**Hand-over note: single-lever waterfall basin mixer**

The customer fits out bathrooms in rented flats. They want a mixer tap for a wash basin that lets the water fall from a broad spout as a sheet. One lever sets flow and temperature and stays where it is left. It is a middle-priced product, 20,000 a year, and it sits beside bright chrome fittings.

**What it must fit**
- One 35 mm hole in a basin 1 to 30 mm thick, with a flat ledge 65 mm square round the hole, above and below.
- Two stop valves with G1/2 male threads, 300 mm below the basin's top and up to 75 mm to either side of the hole.
- A wall 40 mm behind the hole's centre and a shelf 210 mm above the basin. The lever must clear both in every position.
- The bowl's front edge is 330 mm from the hole's centre. The water must enter the bowl at full flow.

**What it must do**
- Lip at least 120 mm in front of the hole's centre, with at least 80 mm free beneath it for hands.
- An unbroken sheet at least 30 mm wide.
- Mixed flow of 10 to 13 L/min at 3 bar.
- Supply of 1 to 5 bar, 9 bar at most. Water usually at 65 °C, 90 °C at most.
- 5 to 20 N at the lever's end to move it.
- People lean on taps: 150 N down on the lip, and 100 N on the lever's end against its stops.
- No more than 1.8 kg with everything needed to mount and connect it.
- Wetted materials must pass the drinking-water rules where it is sold.

**Service**
The water is hard. A caretaker must be able to descale the outlet and exchange the valve from above, with ordinary tools and without taking the tap off the basin.

Processes and suppliers are open.

The designer's answer:

**What the brief asks of the water**

At 12 L/min (200 mL/s) the speed at the lip decides where the sheet lands. From a lip 93 mm up, water falls for √(2 × 0.093 / 9.81) = 0.138 s. With the lip 134 mm from the hole, it must leave slower than (330 − 134) / 0.138 = 1.4 m/s to enter the bowl.

| Outlet | At 12 L/min | Verdict |
|---|---|---|
| Closed spout with a 38 × 2 mm slot | 2.6 m/s, lands near 500 mm | overshoots the bowl |
| Open trough 38 mm wide, fed through a flow straightener | 1.1 m/s, lands near 285 mm | chosen |

The straightener has 42 small cells and a slot, 184 mm² in all, so the jets leave at 1.1 m/s. They cross the 50 mm trough in 46 ms and fall 10 mm. The top row starts 13 mm above the floor and so joins the 5 mm deep sheet before the lip. The whole body leans 2.5° forward, so the trough falls about 2 mm to the lip and drains.

**Holding the flow down**

A limiter at the outlet would keep the spout under pressure. I put a 6 L/min regulator washer in each supply nut instead, where it also seals the joint. Beyond the valve the water then meets only the straightener's small resistance. The price is that hot or cold alone gives only 6 L/min.

**One valve, one column**

A bought ceramic-disc cartridge sets flow by tilt and temperature by swing, and disc friction holds both.

| Cartridge | Column it needs | Verdict |
|---|---|---|
| 40 mm, thread near M42 | 47 mm with 2.5 mm walls | wider and heavier |
| 35 mm, thread M37 × 1.5 | 43 mm wide | chosen |

The 43 mm column leaves 3 mm beside the thread and 2.5 mm behind it. The cartridge's two lugs stand off its diameter, so it seats one way only.

A retaining nut presses it down. At 12 N m the nut gives about 12 / (0.2 × 0.037) = 1.6 kN. Should a port seal leak, 9 bar over the 35.4 mm pocket pushes up with 0.9 kN.

**Water and hoses in the same column**

The lower column is dry and hollow, and the hoses rise in it to two M10 × 1 ports. No water presses on its walls, so they are 2.5 mm thick; 3 mm would add 36 g. Mixed water drops through the seat into a cored passage, then climbs a 4 mm gap in front of the pocket and runs along the spout. At least 3.8 mm of brass separates the hose ports from that passage. Long rigid tails bring the hoses' flats below the base plate, where a spanner reaches them.

**Getting through a 35 mm hole**

A G1/2 nut (23 mm across flats) beside the other 10 mm hose needs a circle of 34.3 mm, so the nuts pass one after the other.

| Fixing | Result |
|---|---|
| Large threaded shank with a ring nut | the ring nut's bore is too small to pass the second hose nut, so hoses must be fitted under the basin |
| One M8 stud with a horseshoe plate | hoses go in on the bench; chosen |

The stud stands 9.5 mm in front of the centre to leave room for the hoses. That is the poor side for a load on the lip: 150 N × 109.5 mm about the foot's front edge, over 15 mm to the stud, pulls it with 1.1 kN. The nut is therefore tightened to 2 kN.

**A lever that clears what is under it**

The lever's hub is hollow and hides most of the nut's cover. The cover is a dome of 18 mm radius about the pivot, and the hub's flat inner walls stand at least 18.9 mm from the pivot, so a gap of at least 0.9 mm holds at every lift. The hub's underside is cut up at the back. At the full 25° it still clears the body by about 1.3 mm and the cover's rim by a little under 1 mm.

The blade is 3 mm thick, as 4 mm would add 17 g. With 100 N at its end, its root sees about 100 × 60 / (41 × 3² / 6) = 98 MPa, less than half of what die-cast zinc yields at.

**Pieces, materials, processes**

At 20,000 a year, dies and moulds pay for the shaped pieces, and bar work suits the round ones.

| Piece | Material | Process | What it asks of the shape |
|---|---|---|---|
| Body | brass CC754S, chromed | gravity die casting round sand cores, machined, polished | parting on the plane of symmetry, 1° draft that the belt removes, rounded cores |
| Base plate | zinc, chromed | pressure die casting | draft, grooves formed in the die |
| Lever | zinc, chromed | pressure die casting, drilled, tapped | hollow hub, cored socket |
| Screw cap | ABS, chromed | injection moulding | legs kept free of plating |
| Straightener | acetal | injection moulding | cells along the pull |
| Retaining nut | brass C360 | turned from tube, flats milled | thread run-outs |
| Cover | brass C360, chromed | turned from tube | one chucking |
| Washer | EPDM | die-cut sheet | wide webs |
| Clamp plate | steel S355, zinc plated | stamping | hole well inside the edge |
| Fixing nut | brass C360 | hexagon bar | through thread |

The zinc castings stay out of the waterway. Cartridge, hoses, regulators, O-rings, stud and screws are bought.

**Order of assembly**

1. Push the straightener into the body.
2. Drop in the cartridge, tighten the retaining nut and screw on the cover.
3. Screw the base plate and its foot O-ring to the body with two M3 screws. Add the basin O-ring and the stud.
4. Screw in the hoses and test with water.
5. Fit the lever, tighten its grub screw and press in the cap.
6. On site, pass the hoses and stud through the hole, then add washer, plate and nut.

**Check against the brief**

| Target | Verdict |
|---|---|
| 35 mm hole | met: 34.3 mm needed |
| Basin 1 to 30 mm | met: at 30 mm, 25.5 mm of stud is left for a 24 mm nut |
| 65 mm ledge | met: 56 × 50 mm above, 52 mm below |
| Valves 300 mm down, 75 mm aside | met: about 260 mm of flexible hose needed, 311 mm there |
| Wall 40 mm, shelf 210 mm | met: about 36 mm and 190 mm, lever up and swung |
| Lip 120 mm out, 80 mm free | met: 134 mm and 91 mm |
| Water enters the bowl | to be tested: 285 mm calculated |
| Sheet 30 mm wide | to be tested: the trough is 38 mm wide, but surface tension narrows the sheet as it falls. If too little is left, the trough must be wider |
| 10 to 13 L/min | met: 12 nominal. Both regulators 10% high would give 13.2, so the washers are ordered at no more than 6.5 L/min each (2 × 6.5 = 13), which may cost sorting |
| 9 bar, 90 °C | to be tested |
| 5 to 20 N at the lever | to be tested: 60 N assumed disc friction × 10.6 / 82 = 8 N |
| 150 N on the lip | to be tested: about 14 MPa in the trough, but the foot stays tight only if the stud's preload exceeds 1.1 kN, also after the rubber washer has settled |
| 100 N on the lever | missed as drawn: up to 9.2 N m (100 N × 92 mm from the pivot) lands on the cartridge's plastic stops, probably the weakest link. Sideways, 100 × 82 / 14.9 = 550 N on the swing stop's 1.8 × 1.8 mm face gives 170 MPa, and acetal yields near 65 MPa. A cartridge with larger or metal stops is needed, then tested |
| 1.8 kg | not shown: estimated at 1.79 kg, to be weighed, and castings vary by more than the 10 g left. If it is over, the body must get lighter. With 3 mm walls in the dry lower column and a 4 mm lever blade it would be 1.84 kg; the thinner ones save 36 g and 17 g. How well the brass fills a 2.5 mm wall has to be tried at the foundry, and may cost scrap |
| Drinking water | to be tested: CC754S contains lead and can lose zinc. The customer must say where it is sold; if the rules there bar the alloy, the body needs a low-lead brass that resists dezincification |
| Service from above | met: hook for the straightener; blade, 2.5 mm key and 27 mm spanner for the cartridge |
| Middle price | not costed |

Two trade-offs remain. The sheet is thinner with one supply alone, and at full flow it strikes the bowl well forward, so splashing needs a trial in a shallow basin.

design.py (build123d, millimetres) builds the pieces and their assembly, and ends with product, the parts list, where each made piece names the folder of its shop programs. Its other words: bodies: what moves as one, the first standing still; joins: how the copies of a body hold; joints: a tree, each at 0 in the pose drawn; holds_by: the pair that keeps a setting, or hand, or load; stops: copies that meet at the end of a range; loops: pins that close a linkage; order: each copy with the way it comes from, and how far; show: about six seconds of the product at work; stands: false if it is held, hung or bolted down; mounted: what a wall, door or bench holds; along: threaded on before the wire is fixed; yearly: how many are made in a year; spec: the ratings, loads, sizes and flows of such a product.

FILE: design.py
"""Single-lever waterfall basin mixer. The spout points to -x; the hoses hang down to z = 0.

The basin, which is no part of the product, is clamped between the base plate and the washer.
Lifting the lever slides the cartridge's disc forward over the inlets; swinging it chooses hot (+y) or cold.
The cartridge comes with its discs pressed together, and their friction holds the setting.
"""
from math import cos, radians, sin, sqrt, tan

from build123d import *


# Base plate
BASE_L, BASE_W, BASE_H, BASE_R = 56, 50, 5.5, 2.5
BASE_HOLE, BASE_LAND, BASE_WALL, SPIGOT_D, SPIGOT_H = 31, 48, 2, 34, 1.2  # the spigot centres the tap in a 35 mm basin hole; low, for steel basins
BASE_RING, BASE_GROOVE = (38, 2.5), (3.3, 2)  # O-ring on the basin, and its groove's width and depth
FOOT_RING, FOOT_GROOVE = (35, 2), (2.8, 1.55)  # O-ring under the column's foot
BOLT_X, BOLT_Y, BOLT_D, BOLT_PITCH, BOLT_L = 21, 18, 3, 0.5, 8  # two screws draw the plate onto the foot, outside both rings
BOLT_HEAD, BOLT_HOLE, BOLT_BOSS, BOLT_TAPPED, BOLT_DRILLED = (5.6, 2.4), 3.3, 9, 7, 8.5

# Body: z is the cartridge's axis, from the foot
LEAN = 2.5  # forward, so that the trough drains
WIDTH, TOP, FRONT, BACK, LIP, UNDER = 43, 112, -28, 21, -133.5, 91
THROAT_R, NOSE_R, LIP_R, BACK_R, EDGE_R, RIM_R = 27, 11, 155, 4, 1, 0.5
TROUGH_BACK, TROUGH_WALL, TROUGH_R, TROUGH_CORNER = -83.5, 2.5, 5, 5.5
WINDOW_W, WINDOW_H, WINDOW_Z = 36, 15, 101.5
WINDOW_DEPTH, WINDOW_LEDGE, CATCH_W, CATCH_DEPTH = 11, 1.2, 2.5, 0.5  # seat and catch groove of the straightener
WALL, DRY_WALL, CORE_R, CORE_DRAFT = 3, 2.5, 3, 1  # thinner round the hoses, where no water presses
SEAT, SEAT_FLOOR, PASSAGE_H, BULKHEAD, PASSAGE_END = 78, 4, 8, 55, -3
POCKET_D, NUT_THREAD, NUT_PITCH, POCKET_THREAD_L = 35.4, 37, 1.5, 10.5  # for a 35 mm cartridge
POCKET_CHAMFER = 1
INLET_X, INLET_Y, INLET_D, OUTLET_X, OUTLET_D = 6, 7.25, 6.5, -7, 9  # the cartridge's ports
LUG_X, LUG_Y, LUG_HOLE, LUG_DEPTH = 3, 14.5, 3.2, 2.5  # its lugs stand off the diameter, so that it seats one way only
SOLE, OPENING_D, OPENING_X, BOSS_D, BOSS_H = 5, 33, -1.5, 16, 13  # the foot's floor, open for the hoses, and its bosses

# Supply and fixing: upright, from the middle of the foot
HOSE_X, HOSE_THREAD, HOSE_PITCH, GLAND_D, REAMED = 6.3, 10, 1, 10.5, 0.3  # M10 x 1 hose ports
SPOT_D, SPOT_TOP, GLAND_TOP, THREAD_TOP, PORT_TOP = 12, 56, 64, 71.5, 73.5
HOSE_RING, HOSE_RING_Z = (7.5, 1.5), (-2.2, -5.2)
HOSE_L, HOSE_D, HOSE_BORE, HOSE_SPREAD, FERRULE_D, FERRULE_L = 450, 10, 6.3, 16, 12, 18  # ends 375 below the basin's top
HOSE_TIP, TAIL_L, TAIL_AF = 6, 80, 9  # a rigid tail, turned by its flats or ferrule below the base plate
HOSE_NUT_L, HOSE_NUT_AF, G_HALF, G_HALF_L = 17, 23, 20.955, 10  # G1/2 supply
REGULATOR_D, REGULATOR_H, REGULATOR_BORE = 18.7, 4.5, 2.8  # G1/2 regulator washer, 6 L/min in each hose
REGULATOR_Z = G_HALF_L - 1  # its face lies short of the thread's end, so that the supply pipe squeezes it
STUD_X, STUD_D, STUD_PITCH, STUD_L, STUD_END, COLLAR_H = -9.5, 8, 1.25, 80, 12, 2
DECK = 20  # the basin's thickness as set, 1 to 30
SHOE_D, SHOE_GAP, SHOE_BACK, SHOE_HOLE, SHOE_R, SHOE_TIP_R = 52, 28, -0.2, 8.5, 6, 2.5
WASHER_T, CLAMP_T, FIXING_AF, FIXING_L, FIXING_CHAMFER = 2, 5, 13, 24, 1.7  # the plate bears 2 kN on the stud

# Cartridge, from its seat
CARTRIDGE_D, SHOULDER, PIVOT, HOLDER_D, STEM, STEM_TOP, STEM_NOTCH = 35, 26, 35, 24, 9, 21, 0.6
DISC_FACE, CARRIER_TOP, FLANGE_TOP, STEM_ARM = 13, 22, 24, 10.6
INLET_RING, OUTLET_RING, RING_SEAT = (7.5, 1.5), (10, 1.5), 1.2
HOLDER_TOP, PIN_D, DRIVE_D, SWING_LUG = 4, 3, 5, 8  # SWING_LUG is half the stop's angle
CHANNEL_Z, PORT_R, PORT_GAP, PORT_ANGLE, MIXED_D = 7, (6.5, 10.5), 6, 44, 8  # fixed disc
LIFT, SWING = 25, 45  # up, and to each side

# Retaining nut, from the cartridge's shoulder; cover, from the pivot
NUT_BORE, NUT_STEPS, NUT_HEAD_D, NUT_AF, NUT_RELIEF_D = 24.5, (6, 8, 12, 15.5), 30.5, 27, 31.4
COVER_THREAD, COVER_PITCH, COVER_THREAD_TOP, COVER_BORE_TOP = 33, 1, 4, 6
COVER_D, COVER_RIM, COVER_RIM_R, DOME_R = 41, 1.1, 0.8, 18
COVER_TOP, COVER_MOUTH = 9, 29

# Lever, from the pivot
LEVER_W, HUB_FRONT, HUB_BACK, HUB_BULGE, HUB_BOTTOM, HUB_TOP = 41.5, -21.5, 25, 2, 2, 31
HEEL_X, HEEL_Z, HEEL_R = 1.5, 12, 30
TIP, BLADE_T, BLADE_START, BLADE_R, BLADE_ROOT_R = -82, 3, -27.5, 140, 5
LEVER_CORNER, LEVER_EDGE, LEVER_DRAFT = 5, 0.6, 0.7
HOLLOW, HOLLOW_R, ROOF, HOLLOW_DRAFT = 37.8, 4, 2.5, 1.2
SOCKET, SOCKET_Z, SOCKET_BOSS, SOCKET_BOSS_R = 9.35, 10.5, 15.4, 4.5  # for the 9 x 9 stem, at the mouth
SCREW_LUG_W, SCREW_LUG_X, PAD_W, PAD_X = 10, -12.5, 8, -16.5
SCREW_D, SCREW_L, CAP_HOLE = 5, 8, 6
SCREW_Z, CAP_D, CAP_RIM, CAP_H = 15, 9, 0.9, 1.5
LEG_L, LEG_W, LEG_T, LEG_BARB, LEG_RAMP = 7, 2, 1.1, 0.3, 50  # the cap's two snap legs, ramped to let go
PRY_W, PRY_L, PRY_H = 2.5, 1, 0.4  # notch under the cap's lower edge

# Flow straightener: slows the regulators' 12 L/min to about 1 m/s, so that the jets fall into a sheet before the lip
GRID_T, CELL, CELL_PITCH = 2, 2.2, 3
GRID_RIM, GRID_BARB, GRID_RAMP, ARM_W, ARM_SLIT = 1, 0.4, 45, 8, 1.2  # two snap arms, ramped to let go
KEY_WEB, KEY_W, KEY_H = 5, 2, 8  # it is drawn out for descaling by a hook, turned behind the slot in its middle web
PLAY = 0.1  # of straightener and cap in their holes

UP = (Align.CENTER, Align.CENTER, Align.MIN)
DOWN = (Align.CENTER, Align.CENTER, Align.MAX)
COLUMN_X = (FRONT + BACK) / 2
FOOT = Pos(COLUMN_X, 0, 0) * Rot(0, LEAN, 0)  # the foot's plane in the body
INLETS = [(INLET_X, y) for y in (INLET_Y, -INLET_Y)]  # hot, cold
HOSES = [(HOSE_X, y) for y in (INLET_Y, -INLET_Y)]
LUGS = [(LUG_X, y) for y in (LUG_Y, -LUG_Y)]
BOLTS = [(BOLT_X, BOLT_Y), (-BOLT_X, -BOLT_Y)]
FLOOR = UNDER + TROUGH_WALL
COVER_BOTTOM = TOP - SEAT - PIVOT
CAP_X = HUB_FRONT - (SCREW_Z - HUB_BOTTOM) * tan(radians(LEVER_DRAFT))
HUB_WALL = PAD_X - CAP_X + (SCREW_Z - SOCKET_Z) * tan(radians(HOLLOW_DRAFT))  # at the cap
GRID_CREST = CATCH_W - WINDOW_DEPTH - GRID_BARB / tan(radians(GRID_RAMP))
LEAD_IN = SPOT_TOP + (SPOT_D - GLAND_D) / 2 / tan(radians(30))
HOSE_END = HOSE_TIP - HOSE_L
DISC_TRAVEL = STEM_ARM * sin(radians(LIFT))


def near(sketch, *points):
    """The sketch's corners at these points."""
    return [sketch.vertices().sort_by_distance(point)[0] for point in points]


def is_sharp(part, edge):
    one, other = [face.normal_at(edge @ 0.5) for face in part.faces() if edge in face.edges()]
    return one.get_angle(other) > 10


def skin(draft=0):
    """The body's outside, with stock under the foot. As cast it has draft from the middle, which the polisher's belt takes off."""
    half = WIDTH / 2
    with BuildPart() as outside:
        with BuildSketch(Plane.XZ) as side:
            Polygon((BACK, -2), (BACK, TOP), (LIP - 5, TOP), (LIP - 5, UNDER), (FRONT, UNDER), (FRONT, -2), align=None)
            fillet(near(side, (FRONT, UNDER)), THROAT_R)
            offset(amount=half * tan(radians(draft)), kind=Kind.INTERSECTION)
        extrude(amount=half, both=True, taper=draft)
        with Locations((LIP + LIP_R, 0, 0)):  # the lip is bowed
            Cylinder(LIP_R, 3 * TOP, mode=Mode.INTERSECT)
        fillet([edge for edge in outside.edges() if edge.center().X < LIP + NOSE_R and edge.center().Z > TOP - 1], NOSE_R)
        fillet([edge for edge in outside.edges() if edge.center().X > BACK - 1 and abs(edge.center().Y) > half - 1], BACK_R)
        fillet([edge for edge in outside.edges() if edge.center().Z > 0 and is_sharp(outside.part, edge)], EDGE_R)
    return outside.part


def cored(outline, wall=WALL):
    """A sand core's room between the side walls, drafted from the middle."""
    with BuildPart() as room:
        extrude(Plane.XZ * outline, WIDTH / 2 - wall, both=True, taper=CORE_DRAFT)
        sides = room.faces().sort_by(Axis.Y)
        fillet(sides[0].edges() + sides[-1].edges(), CORE_R - 0.5)
    return room.part


def boss(d):
    """On the foot's floor"""
    root, top = (d / 2, SOLE), (d / 2 - 0.5, BOSS_H)
    with BuildPart() as post:
        with BuildSketch(Plane.XZ) as section:
            Polygon((0, 0), (d, 0), (d, SOLE), root, top, (0, BOSS_H), align=None)
            fillet(near(section, root, top), 2)
        revolve()
    return post.part


def dry_room(past=10):
    """The hollow of the column, in which the hoses rise"""
    front, back, step, ceiling = FRONT + DRY_WALL, BACK - DRY_WALL, PASSAGE_END - 1, SEAT - SEAT_FLOOR - PASSAGE_H - WALL
    with BuildSketch() as outline:
        Polygon((front, SOLE), (back, SOLE), (back, BULKHEAD), (step, BULKHEAD), (step, ceiling), (front, ceiling), align=None)
        fillet(outline.vertices(), CORE_R)
    with BuildPart() as room:
        add(cored(outline.sketch, DRY_WALL))
        for d, places in ((BOSS_D, [(STUD_X, 0)]), (BOLT_BOSS, BOLTS)):
            with Locations(*[(COLUMN_X + x, y) for x, y in places]):
                add(boss(d), mode=Mode.SUBTRACT)
        with BuildSketch(Plane(FOOT).offset(-past)) as opening:
            Circle(OPENING_D / 2)
            split(bisect_by=Plane.YZ.offset(OPENING_X))
            fillet(opening.vertices().group_by(Axis.X)[0], CORE_R)
        extrude(amount=past + BOSS_H)
    return room.part


def waterway():
    """The passage from under the seat, up past the pocket and along the spout"""
    mouth, pocket, roof = TROUGH_BACK + WINDOW_DEPTH + 1.5, -BACK, TOP - WALL
    high, low = SEAT - SEAT_FLOOR, SEAT - SEAT_FLOOR - PASSAGE_H
    corners = [(PASSAGE_END, low), (PASSAGE_END, high), (pocket, high), (pocket, roof), (mouth, roof), (mouth, UNDER + WALL)]
    with BuildSketch() as outline:
        Polygon(*corners, (FRONT + WALL, UNDER + WALL), (FRONT + WALL, 0), (PASSAGE_END, 0), align=None)
        fillet(near(outline, (FRONT + WALL, UNDER + WALL)), THROAT_R + WALL)
        split(bisect_by=Plane.XZ.offset(-low), keep=Keep.BOTTOM)
        fillet(near(outline, *corners, (FRONT + WALL, low)), CORE_R)
    with BuildPart() as room:
        add(cored(outline.sketch))
        with BuildSketch(Plane.YZ.offset(TROUGH_BACK - TROUGH_R)):
            with Locations((0, WINDOW_Z)):
                SlotOverall(WINDOW_W - 2 * WINDOW_LEDGE, WINDOW_H - 2 * WINDOW_LEDGE)
        extrude(amount=TROUGH_R + WINDOW_DEPTH + 5)
    return room.part


def trough(stock=0, past=10):
    """The open channel, less any machining stock."""
    with BuildPart() as room:
        with Locations((TROUGH_BACK - stock, 0, FLOOR + stock)):
            Box(TROUGH_BACK - LIP + past, WIDTH - 2 * (TROUGH_WALL + stock), TOP - FLOOR + past,
                align=(Align.MAX, Align.CENTER, Align.MIN))
        fillet(room.edges().filter_by(Axis.Z).group_by(Axis.X)[-1], TROUGH_CORNER - stock)
        fillet(room.edges().group_by(Axis.Z)[0].sort_by(Axis.X)[1:], TROUGH_R - stock)
    return room.part


def make_body():
    with BuildPart() as body:
        add(skin())
        add(trough(), mode=Mode.SUBTRACT)
        fillet([edge for edge in body.edges() if edge.center().Z > UNDER and is_sharp(body.part, edge)], RIM_R)
        split(bisect_by=Plane(FOOT))
        add([dry_room(), waterway()], mode=Mode.SUBTRACT)
        with BuildSketch(Plane.YZ.offset(TROUGH_BACK + WINDOW_DEPTH)):  # the straightener's seat
            with Locations((0, WINDOW_Z)):
                SlotOverall(WINDOW_W, WINDOW_H)
        extrude(amount=-WINDOW_DEPTH - TROUGH_R, mode=Mode.SUBTRACT)
        with BuildSketch(Plane.YZ.offset(TROUGH_BACK + WINDOW_DEPTH)):  # groove for its barbs
            with Locations((0, WINDOW_Z)):
                SlotOverall(WINDOW_W + 2 * CATCH_DEPTH, WINDOW_H + 2 * CATCH_DEPTH)
        extrude(amount=-CATCH_W, mode=Mode.SUBTRACT)

        with Locations((0, 0, TOP)):  # pocket with M37 x 1.5
            Cylinder(POCKET_D / 2, TOP - SEAT, align=DOWN, mode=Mode.SUBTRACT)
            Cylinder(NUT_THREAD / 2, POCKET_THREAD_L, align=DOWN, mode=Mode.SUBTRACT)
            Cone(POCKET_D / 2, POCKET_D / 2 + POCKET_CHAMFER, POCKET_CHAMFER, align=DOWN, mode=Mode.SUBTRACT)
        with Locations((0, 0, SEAT)):  # the seat's ports and lug holes
            for places, d, depth in ((INLETS, INLET_D, 6), ([(OUTLET_X, 0)], OUTLET_D, SEAT_FLOOR + 2), (LUGS, LUG_HOLE, LUG_DEPTH)):
                with Locations(*places):
                    Cylinder(d / 2, depth, align=DOWN, mode=Mode.SUBTRACT)

        with Locations(*[FOOT * Pos(*place) for place in BOLTS]):  # blind M3
            Cylinder(BOLT_D / 2, BOLT_TAPPED, align=UP, mode=Mode.SUBTRACT)
            Cylinder((BOLT_D - BOLT_PITCH) / 2, BOLT_DRILLED, align=UP, mode=Mode.SUBTRACT)
        with Locations(FOOT * Pos(STUD_X, 0, 0)):  # M8
            Cylinder(STUD_D / 2, BOSS_H + 1, align=UP, mode=Mode.SUBTRACT)
        with BuildPart(mode=Mode.PRIVATE) as port:  # spot face, lead-in, O-ring bore and M10 x 1
            spot, gland, thread, core = SPOT_D / 2, GLAND_D / 2, HOSE_THREAD / 2, (HOSE_THREAD - HOSE_PITCH) / 2
            with BuildSketch(Plane.XZ):
                Polygon((0, BULKHEAD - 2), (spot, BULKHEAD - 2), (spot, SPOT_TOP), (gland, LEAD_IN), (gland, GLAND_TOP),
                        (thread, GLAND_TOP), (thread, THREAD_TOP), (core, THREAD_TOP), (core, PORT_TOP), (0, PORT_TOP), align=None)
            revolve()
        with Locations(*[FOOT * Pos(*place) for place in HOSES]):
            add(port.part, mode=Mode.SUBTRACT)
    return body.part


def make_base_plate():
    with BuildPart() as base:
        with BuildSketch():
            RectangleRounded(BASE_L, BASE_W, BASE_R)
        extrude(amount=BASE_H, taper=1)
        fillet(base.edges().group_by(Axis.Z)[-1], 0.6)
        with BuildSketch():  # spigot
            Circle(SPIGOT_D / 2)
        extrude(amount=-SPIGOT_H, taper=2)
        fillet(base.faces().filter_by(Plane.XY).sort_by(Axis.Z)[1].inner_wires().edges(), 0.4)
        with BuildSketch(Plane.XY.offset(BASE_H)):
            Circle(BASE_HOLE / 2)
        extrude(amount=-BASE_H - SPIGOT_H, taper=-2, mode=Mode.SUBTRACT)
        with BuildSketch(Plane.XY.offset(BASE_H)):
            with Locations(*BOLTS):
                Circle(BOLT_HOLE / 2)
        extrude(amount=-BASE_H, taper=-2, mode=Mode.SUBTRACT)
        for (bore, _), (width, depth), z, turn in ((BASE_RING, BASE_GROOVE, 0, 0), (FOOT_RING, FOOT_GROOVE, BASE_H, 180)):
            with BuildSketch(Plane.XZ) as groove:  # the ring is stretched a little, and stays in
                with Locations(((bore + width) / 2 + 0.3, z)):
                    Trapezoid(width, depth, 87, rotation=turn, align=(Align.CENTER, Align.MIN))
                fillet([corner for corner in groove.vertices() if abs(corner.Y - z) > 1], 0.4)
            revolve(mode=Mode.SUBTRACT)
        with BuildSketch() as pockets:  # cored corners, which take the screws' heads
            Rectangle(BASE_L - 2 * BASE_WALL, BASE_W - 2 * BASE_WALL)
            Circle(BASE_LAND / 2, mode=Mode.SUBTRACT)
            Rectangle(BASE_L, 20, mode=Mode.SUBTRACT)
            fillet(pockets.vertices(), 1.5)
        extrude(amount=BASE_H - BASE_WALL, taper=3, mode=Mode.SUBTRACT)
        roofs = base.faces().filter_by(Plane.XY).filter_by_position(Axis.Z, BASE_H - BASE_WALL - 0.1, BASE_H - BASE_WALL + 0.1)
        fillet([edge for roof in roofs for edge in roof.outer_wire().edges()], 0.4)
    return base.part


def blade_curve(below):
    """Level over the hub, then sweeping up past the tip; so far below the lever's top."""
    reach, radius = BLADE_START - TIP + 25, BLADE_R + below
    start = (BLADE_START, HUB_TOP - below)
    end = (BLADE_START - reach, HUB_TOP + BLADE_R - sqrt(radius**2 - reach**2))
    with BuildSketch() as above:
        with BuildLine():
            TangentArc(start, end, tangent=(-1, 0))
            Polyline(end, (end[0], 80), (HUB_BACK + 25, 80), (HUB_BACK + 25, start[1]), start)
        make_face()
    return above.sketch


def lever_casting():
    with BuildSketch() as side:
        slope = (HEEL_Z - HUB_BOTTOM) / (HUB_BACK - HEEL_X)  # the heel clears the body when the lever is up
        lean = (HUB_TOP - HUB_BOTTOM) * tan(radians(LEVER_DRAFT))
        Polygon((HUB_FRONT, HUB_BOTTOM), (HEEL_X, HUB_BOTTOM), (HUB_BACK + 2, HEEL_Z + 2 * slope),
                (HUB_BACK + 2, HUB_TOP), (HUB_FRONT - lean, HUB_TOP), align=None)
        add(blade_curve(BLADE_T))
        add(blade_curve(0), mode=Mode.SUBTRACT)
        fillet(near(side, (HUB_FRONT, HUB_TOP - BLADE_T)), BLADE_ROOT_R)
        fillet(near(side, (HEEL_X, HUB_BOTTOM)), HEEL_R)
    with BuildPart() as lever:
        with BuildSketch(Plane.XY.offset(HUB_TOP + 12)) as plan:
            half, corner = LEVER_W / 2, HUB_BACK - HUB_BULGE
            with BuildLine():
                Polyline((corner, half), (TIP, half), (TIP, -half), (corner, -half))
                ThreePointArc((corner, -half), (HUB_BACK, 0), (corner, half))
            make_face()
            fillet(plan.vertices(), LEVER_CORNER)
        extrude(amount=HUB_TOP + 12, dir=(0, 0, -1), taper=LEVER_DRAFT)  # the tip's face follows the die's pull
        extrude(Plane.XZ * side.sketch, LEVER_W, both=True, mode=Mode.INTERSECT)
        fillet([edge for edge in lever.edges() if is_sharp(lever.part, edge)], LEVER_EDGE)
        with BuildSketch() as hollow:  # hollow over the cover
            with Locations((HUB_BULGE / 2, 0)):
                RectangleRounded(HOLLOW + HUB_BULGE, HOLLOW, HOLLOW_R)
        extrude(amount=SOCKET_Z, taper=HOLLOW_DRAFT, mode=Mode.SUBTRACT)
        with BuildSketch(Plane.XY.offset(SOCKET_Z)) as upper:  # above the cover, with a pad on which the cap's legs catch
            offset(hollow.sketch, -SOCKET_Z * tan(radians(HOLLOW_DRAFT)))
            pad = [(-HOLLOW / 2, PAD_W), (PAD_X, PAD_W / 2), (PAD_X, -PAD_W / 2), (-HOLLOW / 2, -PAD_W)]
            Polygon(*pad, align=None, mode=Mode.SUBTRACT)
            fillet(near(upper, *pad), 3)
        extrude(amount=HUB_TOP - ROOF - SOCKET_Z, taper=HOLLOW_DRAFT, mode=Mode.SUBTRACT)
        with BuildSketch(Plane.XY.offset(HUB_TOP - ROOF)):  # boss round the stem, with the grub screw's lug
            RectangleRounded(-SCREW_LUG_X, SCREW_LUG_W, 1.5, align=(Align.MAX, Align.CENTER))
            RectangleRounded(SOCKET_BOSS, SOCKET_BOSS, SOCKET_BOSS_R)
        extrude(amount=SOCKET_Z - HUB_TOP + ROOF, taper=HOLLOW_DRAFT)
        fillet(lever.edges(Select.LAST).group_by(Axis.Z)[0], 1)
        fillet(lever.faces().filter_by(Plane.XY).filter_by_position(Axis.Z, HUB_TOP - ROOF - 0.1, HUB_TOP - ROOF + 0.1).edges(), 1)
        with BuildSketch(Plane.XY.offset(SOCKET_Z)):  # the stem's socket, cored on above its ledge
            RectangleRounded(SOCKET, SOCKET, 0.5)
        extrude(amount=STEM_TOP - SOCKET_Z, taper=0.6, mode=Mode.SUBTRACT)
        with BuildSketch(Plane.XY.offset(STEM_TOP)):
            Circle(STEM / 2 - 0.2)
        extrude(amount=HUB_TOP - ROOF - STEM_TOP, taper=2, mode=Mode.SUBTRACT)
        fillet(lever.edges(Select.LAST).sort_by(Axis.Z)[-1], 1)
    return lever.part


def make_lever():
    with BuildPart() as lever:
        add(lever_casting())
        with Locations(Plane.YZ * Pos(0, SCREW_Z)):  # M5 for the grub screw, behind the cap's hole
            Cylinder(SCREW_D / 2, -HUB_FRONT, align=DOWN, mode=Mode.SUBTRACT)
            with Locations((0, 0, SCREW_LUG_X - 2)):
                Cylinder(CAP_HOLE / 2, 10, align=DOWN, mode=Mode.SUBTRACT)
    return lever.part

def make_screw_cap():
    shank, crest, slope = (CAP_HOLE - PLAY) / 2, CAP_HOLE / 2 + LEG_BARB, tan(radians(LEG_RAMP))
    ramp = PLAY / slope - HUB_WALL
    peak = ramp - (crest - shank) / slope
    with BuildPart() as cap:
        with BuildSketch(Plane.XZ):  # legs whose ramps bear on the hole's inner edge and draw the head home
            Polygon((0, 0), (shank, 0), (shank, ramp), (crest, peak), (crest, peak - 0.2), (shank - 0.15, -LEG_L), (0, -LEG_L), align=None)
        revolve()
        Box(CAP_D, LEG_W, LEG_L, align=DOWN, mode=Mode.INTERSECT)
        Box(2 * (shank - LEG_T), CAP_D, LEG_L, align=DOWN, mode=Mode.SUBTRACT)
        with BuildSketch(Plane.XZ) as head:
            with BuildLine():
                TangentArc((0, CAP_H), (CAP_D / 2 - 0.03, CAP_RIM), tangent=(1, 0))
                Polyline((CAP_D / 2 - 0.03, CAP_RIM), (CAP_D / 2, 0), (0, 0), (0, CAP_H))
            make_face()
            fillet(near(head, (CAP_D / 2, CAP_RIM)), 0.4)
        revolve()
        fillet(cap.edges().filter_by(Axis.Y).group_by(Axis.Z)[-1], 0.4)
        with Locations((0, CAP_D / 2, 0)):
            Box(PRY_W, 2 * PRY_L, PRY_H, align=UP, mode=Mode.SUBTRACT)
    return cap.part


def arm_slits():
    with BuildPart() as slits:
        with BuildSketch(Plane.XY.offset(-GRID_T)):
            with GridLocations(ARM_W + ARM_SLIT, 0, 2, 1):
                Rectangle(ARM_SLIT, 2 * WINDOW_H)
        extrude(amount=GRID_T - WINDOW_DEPTH, taper=-1)
    return slits.part


def make_straightener():
    width, height = WINDOW_W - PLAY, WINDOW_H - PLAY
    with BuildSketch() as honeycomb:
        with Locations(*[((k + row % 2 / 2) * CELL_PITCH, row * CELL_PITCH * sin(radians(60))) for row in range(-2, 3) for k in range(-6, 6)]):
            RegularPolygon(CELL / 2, 6, major_radius=False, rotation=30)
        SlotOverall(width - 2 * GRID_RIM - 0.2, height - 2 * GRID_RIM - 0.2, mode=Mode.INTERSECT)
        Rectangle(KEY_WEB, height, mode=Mode.SUBTRACT)
        SlotOverall(KEY_H, KEY_W, rotation=90)
    with BuildPart() as grid:
        with BuildSketch(Plane.XY.offset(GRID_CREST), mode=Mode.PRIVATE) as widest:
            SlotOverall(width, height)
        extrude(widest.sketch, -GRID_CREST, taper=0.5)
        extrude(widest.sketch, -WINDOW_DEPTH - GRID_CREST, taper=3)
        with BuildSketch(Plane.YZ):  # a barb on each arm, whose ramp bears on the groove's edge
            root, crest = height / 2 - 0.2, WINDOW_H / 2 + GRID_BARB
            Polygon((root, GRID_CREST + (crest - root) / tan(radians(GRID_RAMP))), (root, -WINDOW_DEPTH), (crest, GRID_CREST), align=None)
            mirror(about=Plane.YZ)
        extrude(amount=ARM_W / 2, both=True)
        with BuildSketch(Plane.XY.offset(-WINDOW_DEPTH)):
            SlotOverall(width - 2 * GRID_RIM, height - 2 * GRID_RIM)
        extrude(amount=WINDOW_DEPTH - GRID_T, taper=0.6, mode=Mode.SUBTRACT)
        add(arm_slits(), mode=Mode.SUBTRACT)
        extrude([cell for cell in honeycomb.faces() if cell.area > CELL**2 / 3], GRID_T, dir=(0, 0, -1), mode=Mode.SUBTRACT)
    return grid.part


def nut_profile():
    """(radius, z) of the retaining nut's outside, from its top down."""
    collar, relief, thread, top = NUT_STEPS
    head, small, neck, large = NUT_HEAD_D / 2, COVER_THREAD / 2, NUT_RELIEF_D / 2, NUT_THREAD / 2
    return [(head - 0.4, top), (head, top - 0.4), (head, thread), (small - 0.7, thread), (small, thread - 0.7), (small, relief),
            (neck, relief), (neck, collar), (large - 1, collar), (large, collar - 1), (large, 1), (large - 1, 0)]


def make_retaining_nut():
    """M37 x 1.5 into the body, M33 x 1 for the cover, 27 mm flats"""
    thread, top = NUT_STEPS[2:]
    with BuildPart() as nut:
        with BuildSketch(Plane.XZ):
            Polygon(*nut_profile(), (NUT_BORE / 2, 0), (NUT_BORE / 2, top), align=None)
        revolve()
        with BuildSketch(Plane.XY.offset(thread)):
            Circle(NUT_THREAD / 2)
            RegularPolygon(NUT_AF / 2, 6, major_radius=False, mode=Mode.SUBTRACT)
        extrude(amount=top - thread, mode=Mode.SUBTRACT)
    return nut.part


def make_cover():
    """A dome about the pivot, on a flat rim; inside M33 x 1"""
    rim, thread, bore = COVER_BOTTOM + COVER_RIM, COVER_THREAD / 2, (COVER_THREAD - COVER_PITCH) / 2
    low, high = [(sqrt(DOME_R**2 - z**2), z) for z in (rim, COVER_TOP)]
    with BuildPart() as cover:
        with BuildSketch(Plane.XZ) as section:
            with BuildLine():
                RadiusArc(high, low, DOME_R)
                Polyline(low, (COVER_D / 2, rim), (COVER_D / 2, COVER_BOTTOM), (thread, COVER_BOTTOM), (thread, COVER_THREAD_TOP),
                         (bore, COVER_THREAD_TOP), (bore, COVER_BORE_TOP), (COVER_MOUTH / 2, COVER_TOP - 0.5), (COVER_MOUTH / 2, COVER_TOP), high)
            make_face()
            fillet(near(section, (COVER_D / 2, rim)), COVER_RIM_R)
        revolve()
    return cover.part


def horseshoe():
    """Bears under the basin, open toward the hoses"""
    with BuildSketch() as shoe:
        Circle(SHOE_D / 2)
        with Locations((SHOE_BACK, 0)):
            RectangleRounded(SHOE_D, SHOE_GAP, SHOE_R, align=(Align.MIN, Align.CENTER), mode=Mode.SUBTRACT)
        fillet(shoe.vertices().group_by(Axis.X)[-1], SHOE_TIP_R)
        with Locations((STUD_X, 0)):
            Circle(SHOE_HOLE / 2, mode=Mode.SUBTRACT)
    return shoe.sketch


def make_washer():
    with BuildPart() as washer:
        extrude(horseshoe(), WASHER_T)
    return washer.part


def make_clamp_plate():
    with BuildPart() as plate:
        extrude(horseshoe(), CLAMP_T)
    return plate.part


def make_fixing_nut():
    """Long M8 nut"""
    with BuildPart() as nut:
        Cylinder(FIXING_AF / 2 + 1.5, FIXING_L, align=UP)
        chamfer(nut.edges().filter_by(GeomType.CIRCLE), FIXING_CHAMFER)
        with BuildSketch():
            RegularPolygon(FIXING_AF / 2, 6, major_radius=False)
        extrude(amount=FIXING_L, mode=Mode.INTERSECT)
        Hole(STUD_D / 2)
    return nut.part


# Bought parts

def sector(r0, r1, z0, z1, start, angle):
    with BuildPart() as part:
        with BuildSketch(Plane.XZ.rotated((0, 0, start))):
            Polygon((r0, z0), (r1, z0), (r1, z1), (r0, z1), align=None)
        revolve(revolution_arc=angle)
    return part.part


def make_cartridge_housing():
    """Plastic housing, ported bottom plate and fixed alumina disc in one"""
    with BuildPart() as housing:
        Cylinder(CARTRIDGE_D / 2, SHOULDER, align=UP)
        with Locations(*LUGS):
            Cylinder(1.5, 2, align=DOWN)
        with Locations((0, 0, DISC_FACE)):
            Cylinder(16, FLANGE_TOP - DISC_FACE, align=UP, mode=Mode.SUBTRACT)
            Cylinder(HOLDER_D / 2 + 0.05, SHOULDER, align=UP, mode=Mode.SUBTRACT)
        add(sector(14, 16.5, CARRIER_TOP + 0.2, FLANGE_TOP, -SWING_LUG, 2 * SWING_LUG))  # stops the swing
        for x, y in INLETS:  # each inlet leads forward to an arched port in the fixed disc
            with Locations((x, y)):
                Cylinder(INLET_RING[0] / 2 + INLET_RING[1], RING_SEAT, align=UP, mode=Mode.SUBTRACT)
                Cylinder(3, DISC_FACE - 1.5, align=UP, mode=Mode.SUBTRACT)
            with BuildSketch(Plane.XY.offset(CHANNEL_Z)):
                SlotCenterPoint((0, y), (x, y), 5)
            extrude(amount=DISC_FACE - 1.5 - CHANNEL_Z, mode=Mode.SUBTRACT)
        for start in (180 - PORT_GAP - PORT_ANGLE, 180 + PORT_GAP):
            add(sector(*PORT_R, CHANNEL_Z, DISC_FACE, start, PORT_ANGLE), mode=Mode.SUBTRACT)
        with Locations((OUTLET_X, 0)):  # the outlet, from the disc's middle
            Cylinder(OUTLET_RING[0] / 2 + OUTLET_RING[1], RING_SEAT, align=UP, mode=Mode.SUBTRACT)
            Cylinder(MIXED_D / 2, CHANNEL_Z - 1, align=UP, mode=Mode.SUBTRACT)
        with BuildSketch(Plane.XY.offset(2)):
            SlotCenterPoint((OUTLET_X / 2, 0), (0, 0), MIXED_D)
        extrude(amount=CHANNEL_Z - 3, mode=Mode.SUBTRACT)
        with Locations((0, 0, 2)):
            Cylinder(MIXED_D / 2, DISC_FACE, align=UP, mode=Mode.SUBTRACT)
    return housing.part


def make_moving_disc():
    """Alumina disc with its mixing chamber, and the acetal carrier with the stem's fork, in one"""
    with BuildPart() as disc:
        with Locations((DISC_TRAVEL / 2, 0, DISC_FACE)):
            Cylinder(13.5, CARRIER_TOP - DISC_FACE, align=UP)
        with Locations((0, 0, DISC_FACE)):
            Cylinder(5.5, 5, align=UP, mode=Mode.SUBTRACT)
        with Locations((0, 0, CARRIER_TOP)):
            Box(STEM, STEM, 5, align=UP)
        with Locations((0, 0, CARRIER_TOP - 0.5)):
            Box(DRIVE_D + 0.1, STEM, 6, align=UP, mode=Mode.SUBTRACT)
    return disc.part


def make_pivot_holder():
    with BuildPart() as holder:
        with Locations((0, 0, CARRIER_TOP)):
            Cylinder(15.8, FLANGE_TOP - CARRIER_TOP, align=UP)
            Cylinder(HOLDER_D / 2, PIVOT + HOLDER_TOP - CARRIER_TOP, align=UP)
        add(sector(13.8, 17, CARRIER_TOP, FLANGE_TOP, -SWING_LUG - SWING, 2 * (SWING_LUG + SWING)), mode=Mode.SUBTRACT)
        shut, full = -STEM / 2, STEM / 2 / cos(radians(LIFT))  # the slot's ends stop the stem
        with BuildSketch(Plane.XZ):
            with Locations((0, PIVOT)):
                Polygon((shut, HOLDER_TOP), (shut, 1.5), (-10, -2), (-10, -14), (full, -14), (full, 0),
                        (full + HOLDER_TOP * tan(radians(LIFT)), HOLDER_TOP), align=None)
        extrude(amount=STEM / 2 + 0.05, both=True, mode=Mode.SUBTRACT)
        with Locations(Plane.XZ * Pos(0, PIVOT)):
            Hole(PIN_D / 2 + 0.03)
    return holder.part


def make_stem():
    """9 x 9 stem with its pivot pin and drive tip, about the pivot."""
    with BuildPart() as stem:
        with BuildSketch(Plane.XY.offset(-3)):
            RectangleRounded(STEM, STEM, 0.6)
        extrude(amount=STEM_TOP + 3)
        with BuildSketch(Plane.XZ):
            Rectangle(2.8, STEM_ARM, align=(Align.CENTER, Align.MAX))
            with Locations((0, -STEM_ARM)):
                Circle(DRIVE_D / 2)
        extrude(amount=4, both=True)
        Cylinder(PIN_D / 2, HOLDER_D - 1, rotation=(90, 0, 0))
        with Locations((-STEM / 2, 0, SCREW_Z)):  # notch for the grub screw
            Box(2 * STEM_NOTCH, STEM, SCREW_D + 0.4, mode=Mode.SUBTRACT)
    return stem.part


def make_hose():
    """Braided hose, from the shoulder of its M10 x 1 tip to its G1/2 swivel nut."""
    end = Plane.XY.shift_origin((0, HOSE_SPREAD)).offset(HOSE_END + HOSE_NUT_L)
    with BuildLine(Plane.YZ) as path:
        straight = Line((0, -TAIL_L), (0, HOSE_END + 130))
        bend = TangentArc(straight @ 1, (HOSE_SPREAD / 2, HOSE_END + 85), tangent=(0, -1))
        back = TangentArc(bend @ 1, (HOSE_SPREAD, HOSE_END + 40), tangent=bend % 1)
        Line(back @ 1, (HOSE_SPREAD, end.origin.Z))
    with BuildPart() as hose:
        Cylinder(HOSE_THREAD / 2, HOSE_TIP, align=UP)
        Cylinder(GLAND_D / 2 - 0.1, TAIL_L, align=DOWN)
        add([sector(GLAND_D / 2 - 1.2, GLAND_D, z - 1, z + 1, 0, 360) for z in HOSE_RING_Z], mode=Mode.SUBTRACT)
        with Locations((0, 0, 1 - TAIL_L)), GridLocations(0, TAIL_AF + 2, 1, 2):  # flats
            Box(GLAND_D, 2, 6, align=UP, mode=Mode.SUBTRACT)
        with Locations((0, 0, -TAIL_L - FERRULE_L), end):
            Cylinder(FERRULE_D / 2, FERRULE_L, align=UP)
        with BuildSketch(end):
            RegularPolygon(HOSE_NUT_AF / 2, 6, major_radius=False)
        extrude(amount=-HOSE_NUT_L)
        for d, mode in ((HOSE_D, Mode.ADD), (HOSE_BORE, Mode.SUBTRACT)):
            with BuildSketch(Plane.XY.offset(-TAIL_L)):
                Circle(d / 2)
            sweep(path=path.wire(), mode=mode)
        Cylinder(3, 2 * TAIL_L, mode=Mode.SUBTRACT)
        with Locations(end.offset(-HOSE_NUT_L)):
            for d, depth in ((G_HALF, G_HALF_L), (REGULATOR_D - 0.1, REGULATOR_Z + REGULATOR_H), (HOSE_BORE, HOSE_NUT_L)):
                Cylinder(d / 2, depth, align=UP, mode=Mode.SUBTRACT)
    return hose.part


def make_regulator():
    with BuildPart() as regulator:
        Cylinder(REGULATOR_D / 2, REGULATOR_H, align=UP)
        Hole(REGULATOR_BORE / 2)
    return regulator.part


def make_o_ring(bore, cord):
    with BuildPart() as ring:
        Torus((bore + cord) / 2, cord / 2)
    return ring.part


def make_grub_screw():
    with BuildPart() as screw:
        Cylinder(SCREW_D / 2, SCREW_L, align=DOWN)
        chamfer(screw.edges().sort_by(Axis.Z)[0], 0.6)
        with BuildSketch():
            RegularPolygon(1.25, 6, major_radius=False)
        extrude(amount=-3, mode=Mode.SUBTRACT)
    return screw.part


def make_base_screw():
    with BuildPart() as screw:
        Cylinder(BOLT_HEAD[0] / 2, BOLT_HEAD[1], align=UP)
        fillet(screw.edges().sort_by(Axis.Z)[-1], 1.2)
        with Locations((0, 0, BOLT_HEAD[1])), PolarLocations(0, 2, angular_range=180):
            Box(BOLT_D, 0.7, 1.6, align=DOWN, mode=Mode.SUBTRACT)
        Cylinder(BOLT_D / 2, BOLT_L, align=DOWN)
    return screw.part


def make_stud():
    """From the collar's face, which is screwed up against the body; a screwdriver slot in its lower end."""
    with BuildPart() as stud:
        with Locations((0, 0, STUD_END)):
            Cylinder(STUD_D / 2, STUD_L, align=DOWN)
        chamfer(stud.edges().filter_by(GeomType.CIRCLE), 0.6)
        Cylinder(STUD_D / 2 + 0.9, COLLAR_H, align=DOWN)
        with Locations((0, 0, STUD_END - STUD_L)):
            Box(1.2, STUD_D, 2, align=UP, mode=Mode.SUBTRACT)
    return stud.part


ON_BASIN = Pos(0, 0, -HOSE_END - GLAND_TOP - BASE_H)
ON_BASE = ON_BASIN * Pos(0, 0, BASE_H)
IN_BODY = ON_BASE * FOOT.inverse()
ON_SEAT = IN_BODY * Pos(0, 0, SEAT)
AT_PIVOT = ON_SEAT * Pos(0, 0, PIVOT)
FACING_FRONT = Rot(0, -90, 0) * Rot(0, 0, 90)
HOSE_PLACES = [ON_BASE * Pos(x, y, GLAND_TOP) * Rot(0, 0, 0 if y > 0 else 180) for x, y in HOSES]

if __name__ == "__main__":
    hose, regulator, base_screw = make_hose(), make_regulator(), make_base_screw()
    hose_ring, inlet_seal = make_o_ring(*HOSE_RING), make_o_ring(*INLET_RING)
    assembly = Compound(children=[
        IN_BODY * make_body(),  # Body-1
        ON_BASIN * make_base_plate(),  # Base plate-1
        IN_BODY * Pos(TROUGH_BACK, 0, WINDOW_Z) * FACING_FRONT * make_straightener(),  # Straightener-1
        ON_SEAT * make_cartridge_housing(),  # Cartridge housing-1
        ON_SEAT * make_moving_disc(),  # Moving disc-1
        ON_SEAT * make_pivot_holder(),  # Pivot holder-1
        AT_PIVOT * make_stem(),  # Stem-1
        *[ON_SEAT * Pos(x, y, RING_SEAT / 2) * inlet_seal for x, y in INLETS],  # Inlet seal
        ON_SEAT * Pos(OUTLET_X, 0, RING_SEAT / 2) * make_o_ring(*OUTLET_RING),  # Outlet seal-1
        ON_SEAT * Pos(0, 0, SHOULDER) * make_retaining_nut(),  # Retaining nut-1
        AT_PIVOT * make_cover(),  # Cover-1
        AT_PIVOT * make_lever(),  # Lever-1
        AT_PIVOT * Pos(STEM_NOTCH - STEM / 2 - SCREW_L, 0, SCREW_Z) * FACING_FRONT * make_grub_screw(),  # Grub screw-1
        AT_PIVOT * Pos(CAP_X - 0.05, 0, SCREW_Z) * FACING_FRONT * make_screw_cap(),  # Screw cap-1
        ON_BASIN * Pos(0, 0, BASE_GROOVE[1] / 2) * make_o_ring(*BASE_RING),  # Base O-ring-1
        ON_BASE * Pos(0, 0, -FOOT_GROOVE[1] / 2) * make_o_ring(*FOOT_RING),  # Foot O-ring-1
        *[ON_BASE * Pos(x, y, -BASE_WALL) * Rot(180, 0, 0) * base_screw for x, y in BOLTS],  # Base screw
        *[place * hose for place in HOSE_PLACES],  # Hose
        *[place * Pos(0, 0, z) * hose_ring for place in HOSE_PLACES for z in HOSE_RING_Z],  # Hose O-ring
        *[place * Pos(0, HOSE_SPREAD, HOSE_END + REGULATOR_Z) * regulator for place in HOSE_PLACES],  # Flow regulator
        ON_BASE * Pos(STUD_X, 0, 0) * make_stud(),  # Stud-1
        ON_BASIN * Pos(0, 0, -DECK - WASHER_T) * make_washer(),  # Washer-1
        ON_BASIN * Pos(0, 0, -DECK - WASHER_T - CLAMP_T) * make_clamp_plate(),  # Clamp plate-1
        ON_BASIN * Pos(STUD_X, 0, -DECK - WASHER_T - CLAMP_T - FIXING_L) * make_fixing_nut(),  # Fixing nut-1
    ])


def at(place, *point):
    return list((place * Pos(*point)).position)


def thread(male, d, pitch, start, end):
    return {"male": male, "d": d, "pitch": pitch, "from": list(start), "to": list(end)}


AXIS = [-sin(radians(LEAN)), 0, cos(radians(LEAN))]
FORWARD = [-cos(radians(LEAN)), 0, -sin(radians(LEAN))]
BELOW = [0, 0, -1]
CARTRIDGE = "35 mm ceramic disc mixer cartridge"
DISCS = ["Moving disc-1", "Cartridge housing-1"]

product = {
    "name": "Waterfall basin mixer",
    "yearly": 20000,
    "pieces": {
        "Body": {"folder": "body", "material": "brass CC754S", "finish": "chrome",
                 "threads": [thread(False, NUT_THREAD, NUT_PITCH, (0, 0, TOP), (0, 0, TOP - POCKET_THREAD_L))]},
        "Base plate": {"folder": "base_plate", "material": "zinc", "finish": "chrome"},
        "Lever": {"folder": "lever", "material": "zinc", "finish": "chrome"},
        "Screw cap": {"folder": "screw_cap", "material": "ABS", "finish": "chrome"},
        "Straightener": {"folder": "straightener", "material": "acetal (POM)", "finish": "dark grey plastic"},
        "Retaining nut": {"folder": "retaining_nut", "material": "brass C360", "finish": "brass",
                          "threads": [thread(True, NUT_THREAD, NUT_PITCH, (0, 0, 0), (0, 0, NUT_STEPS[0])),
                                      thread(True, COVER_THREAD, COVER_PITCH, (0, 0, NUT_STEPS[1]), (0, 0, NUT_STEPS[2]))]},
        "Cover": {"folder": "cover", "material": "brass C360", "finish": "chrome",
                  "threads": [thread(False, COVER_THREAD, COVER_PITCH, (0, 0, COVER_BOTTOM), (0, 0, COVER_THREAD_TOP))]},
        "Washer": {"folder": "washer", "material": "rubber EPDM", "finish": "black rubber"},
        "Clamp plate": {"folder": "clamp_plate", "material": "structural steel S355", "finish": "zinc steel"},
        "Fixing nut": {"folder": "fixing_nut", "material": "brass C360", "finish": "brass"},
        "Cartridge housing": {"bought": CARTRIDGE, "material": "PPS-GF40", "finish": "blue plastic", "grams": 25},
        "Moving disc": {"bought": CARTRIDGE, "material": "alumina ceramic", "finish": "white plastic", "grams": 12},
        "Pivot holder": {"bought": CARTRIDGE, "material": "acetal (POM)", "finish": "white plastic", "grams": 8},
        "Stem": {"bought": CARTRIDGE, "material": "stainless steel 304", "finish": "stainless steel", "grams": 18},
        "Inlet seal": {"bought": "ORING %gx%g" % INLET_RING, "material": "rubber EPDM"},
        "Outlet seal": {"bought": "ORING %gx%g" % OUTLET_RING, "material": "rubber EPDM"},
        "Hose O-ring": {"bought": "ORING %gx%g" % HOSE_RING, "material": "rubber EPDM"},
        "Base O-ring": {"bought": "ORING %gx%g" % BASE_RING, "material": "rubber EPDM"},
        "Foot O-ring": {"bought": "ORING %gx%g" % FOOT_RING, "material": "rubber EPDM"},
        "Flow regulator": {"bought": "pressure-compensating flow regulator washer G1/2, 6 L/min (no more than 6.5) at 1 to 10 bar, 90 C", "material": "rubber EPDM",
                           "finish": "black rubber", "grams": 1.5},
        "Grub screw": {"bought": f"ISO4026 M{SCREW_D}x{SCREW_L}", "material": "stainless steel 304", "finish": "stainless steel"},
        "Base screw": {"bought": f"ISO7045 M{BOLT_D}x{BOLT_L}", "material": "stainless steel 304", "finish": "stainless steel"},
        "Stud": {"bought": f"tap fixing stud M{STUD_D} x {STUD_L} with collar", "material": "stainless steel 304", "finish": "stainless steel",
                 "threads": [thread(True, STUD_D, STUD_PITCH, (0, 0, STUD_END), (0, 0, 0)),
                             thread(True, STUD_D, STUD_PITCH, (0, 0, STUD_END - STUD_L), (0, 0, -COLLAR_H))]},
        "Hose": {"bought": f"braided tap hose DN6 x {HOSE_L}, M10x1 long tail to G1/2, EPDM liner, 10 bar 90 C", "material": "stainless steel 304",
                 "finish": "stainless steel", "grams": 110, "threads": [
                     thread(True, HOSE_THREAD, HOSE_PITCH, (0, 0, HOSE_TIP), (0, 0, 0)),
                     thread(False, G_HALF, 1.814, (0, HOSE_SPREAD, HOSE_END), (0, HOSE_SPREAD, HOSE_END + G_HALF_L))]},
    },
    "bodies": {"body": ["Body-1"], "holder": ["Pivot holder-1"], "disc": ["Moving disc-1"],
               "lever": ["Stem-1", "Lever-1", "Grub screw-1", "Screw cap-1"]},
    "joins": [["Straightener-1", "Body-1", "snap"], ["Screw cap-1", "Lever-1", "snap"],
              *[[f"Flow regulator-{n}", f"Hose-{n}", "press"] for n in (1, 2)]],

    "joints": [
        {"name": "swing", "type": "hinge", "on": "body", "moves": "holder", "at": at(AT_PIVOT, 0, 0, 0), "axis": AXIS,
         "range": [-SWING, SWING], "holds_by": DISCS},
        {"name": "lift", "type": "hinge", "on": "holder", "moves": "lever", "at": at(AT_PIVOT, 0, 0, 0), "axis": [0, 1, 0],
         "range": [0, LIFT], "holds_by": DISCS},
        {"name": "disc", "type": "slide", "on": "holder", "moves": "disc", "at": at(ON_SEAT, 0, 0, CARRIER_TOP), "axis": FORWARD},
    ],
    "loops": [{"between": ["disc", "lever"], "type": "slot", "at": at(AT_PIVOT, 0, 0, -STEM_ARM), "axis": [0, 1, 0], "along": AXIS}],
    "stops": [*[{"joint": "lift", "at": end, "between": ["Stem-1", "Pivot holder-1"]} for end in (0, LIFT)],
              *[{"joint": "swing", "at": end, "between": ["Pivot holder-1", "Cartridge housing-1"]} for end in (-SWING, SWING)]],
    "order": [
        {"put": ["Body-1"]},
        {"put": ["Straightener-1"], "from": FORWARD, "travel": 60},
        {"group": "cartridge", "steps": [
            {"put": ["Cartridge housing-1", "Moving disc-1", "Pivot holder-1", "Stem-1"]},
            {"put": ["Inlet seal-1", "Inlet seal-2", "Outlet seal-1"], "from": [-v for v in AXIS], "travel": 10}]},
        {"put": ["@cartridge"], "from": AXIS, "travel": 45},
        {"put": ["Retaining nut-1"], "from": AXIS, "travel": 40},
        {"put": ["Cover-1"], "from": AXIS, "travel": 30},
        {"group": "base", "steps": [{"put": ["Base plate-1"]}, {"put": ["Foot O-ring-1"], "from": [0, 0, 1], "travel": 10}]},
        {"put": ["@base"], "from": BELOW, "travel": 15},
        {"put": ["Base screw-1", "Base screw-2"], "from": BELOW, "travel": 20},
        {"put": ["Base O-ring-1"], "from": BELOW, "travel": 10},
        {"put": ["Stud-1"], "from": BELOW, "travel": 35},
        # the hoses are screwed in on the bench; on site their nuts pass the basin's hole one after the other
        *[step for n in (1, 2) for step in (
            {"group": f"hose {n}", "steps": [
                {"put": [f"Hose-{n}"]},
                {"put": [f"Flow regulator-{n}"], "from": BELOW, "travel": 20},
                {"put": [f"Hose O-ring-{2 * n}"], "from": [0, 0, 1], "travel": 15},
                {"put": [f"Hose O-ring-{2 * n - 1}"], "from": [0, 0, 1], "travel": 15}]},
            {"put": [f"@hose {n}"], "path": [[0, 0, -140], [0, 60 if n == 1 else -60, 0]]})],
        {"put": ["Lever-1"], "from": AXIS, "travel": 30},
        {"put": ["Grub screw-1"], "from": FORWARD, "travel": 90},
        {"put": ["Screw cap-1"], "from": FORWARD, "travel": 70},
        *[{"put": [copy], "path": [[0, 0, -45], [-60, 0, 0]]} for copy in ("Washer-1", "Clamp plate-1", "Fixing nut-1")],
    ],
    "show": [{"move": {"lift": LIFT}, "seconds": 1.2}, {"move": {"swing": -SWING}, "seconds": 1.2}, {"move": {"swing": SWING}, "seconds": 1.6},
             {"move": {"swing": 0}, "seconds": 1}, {"move": {"lift": 0}, "seconds": 1}],
    "stands": False,
    "mounted": ["Base plate-1", "Base O-ring-1", "Washer-1"],  # the fixing nut clamps the basin between these
    "spec": {
        "size": [162, None, None],
        "mates": [["Hose-1", "G1/2"], ["Hose-2", "G1/2"], ["Body-1", "M10x1"]],
        "loads": [{"in": "Body-1", "bar": 9}, {"joint": "lift", "newtons": 100}, {"joint": "swing", "newtons": 100},
                  {"on": "Body-1", "newtons": 150, "way": BELOW, "at": at(IN_BODY, LIP + NOSE_R, 0, FLOOR)}],
        "work": [{"drive": "lift", "by": "hand", "out": "disc", "travel": round(DISC_TRAVEL, 1), "newtons": 60}],
        "flows": [{"of": "water", "bar": 9, "in": at(place, 0, HOSE_SPREAD, HOSE_END + G_HALF_L / 2),
                   "out": at(IN_BODY, TROUGH_BACK + GRID_T + 1, 0, WINDOW_Z), "open": {"lift": LIFT}, "shut": {"lift": 0}}
                  for place in HOSE_PLACES],
    },
}
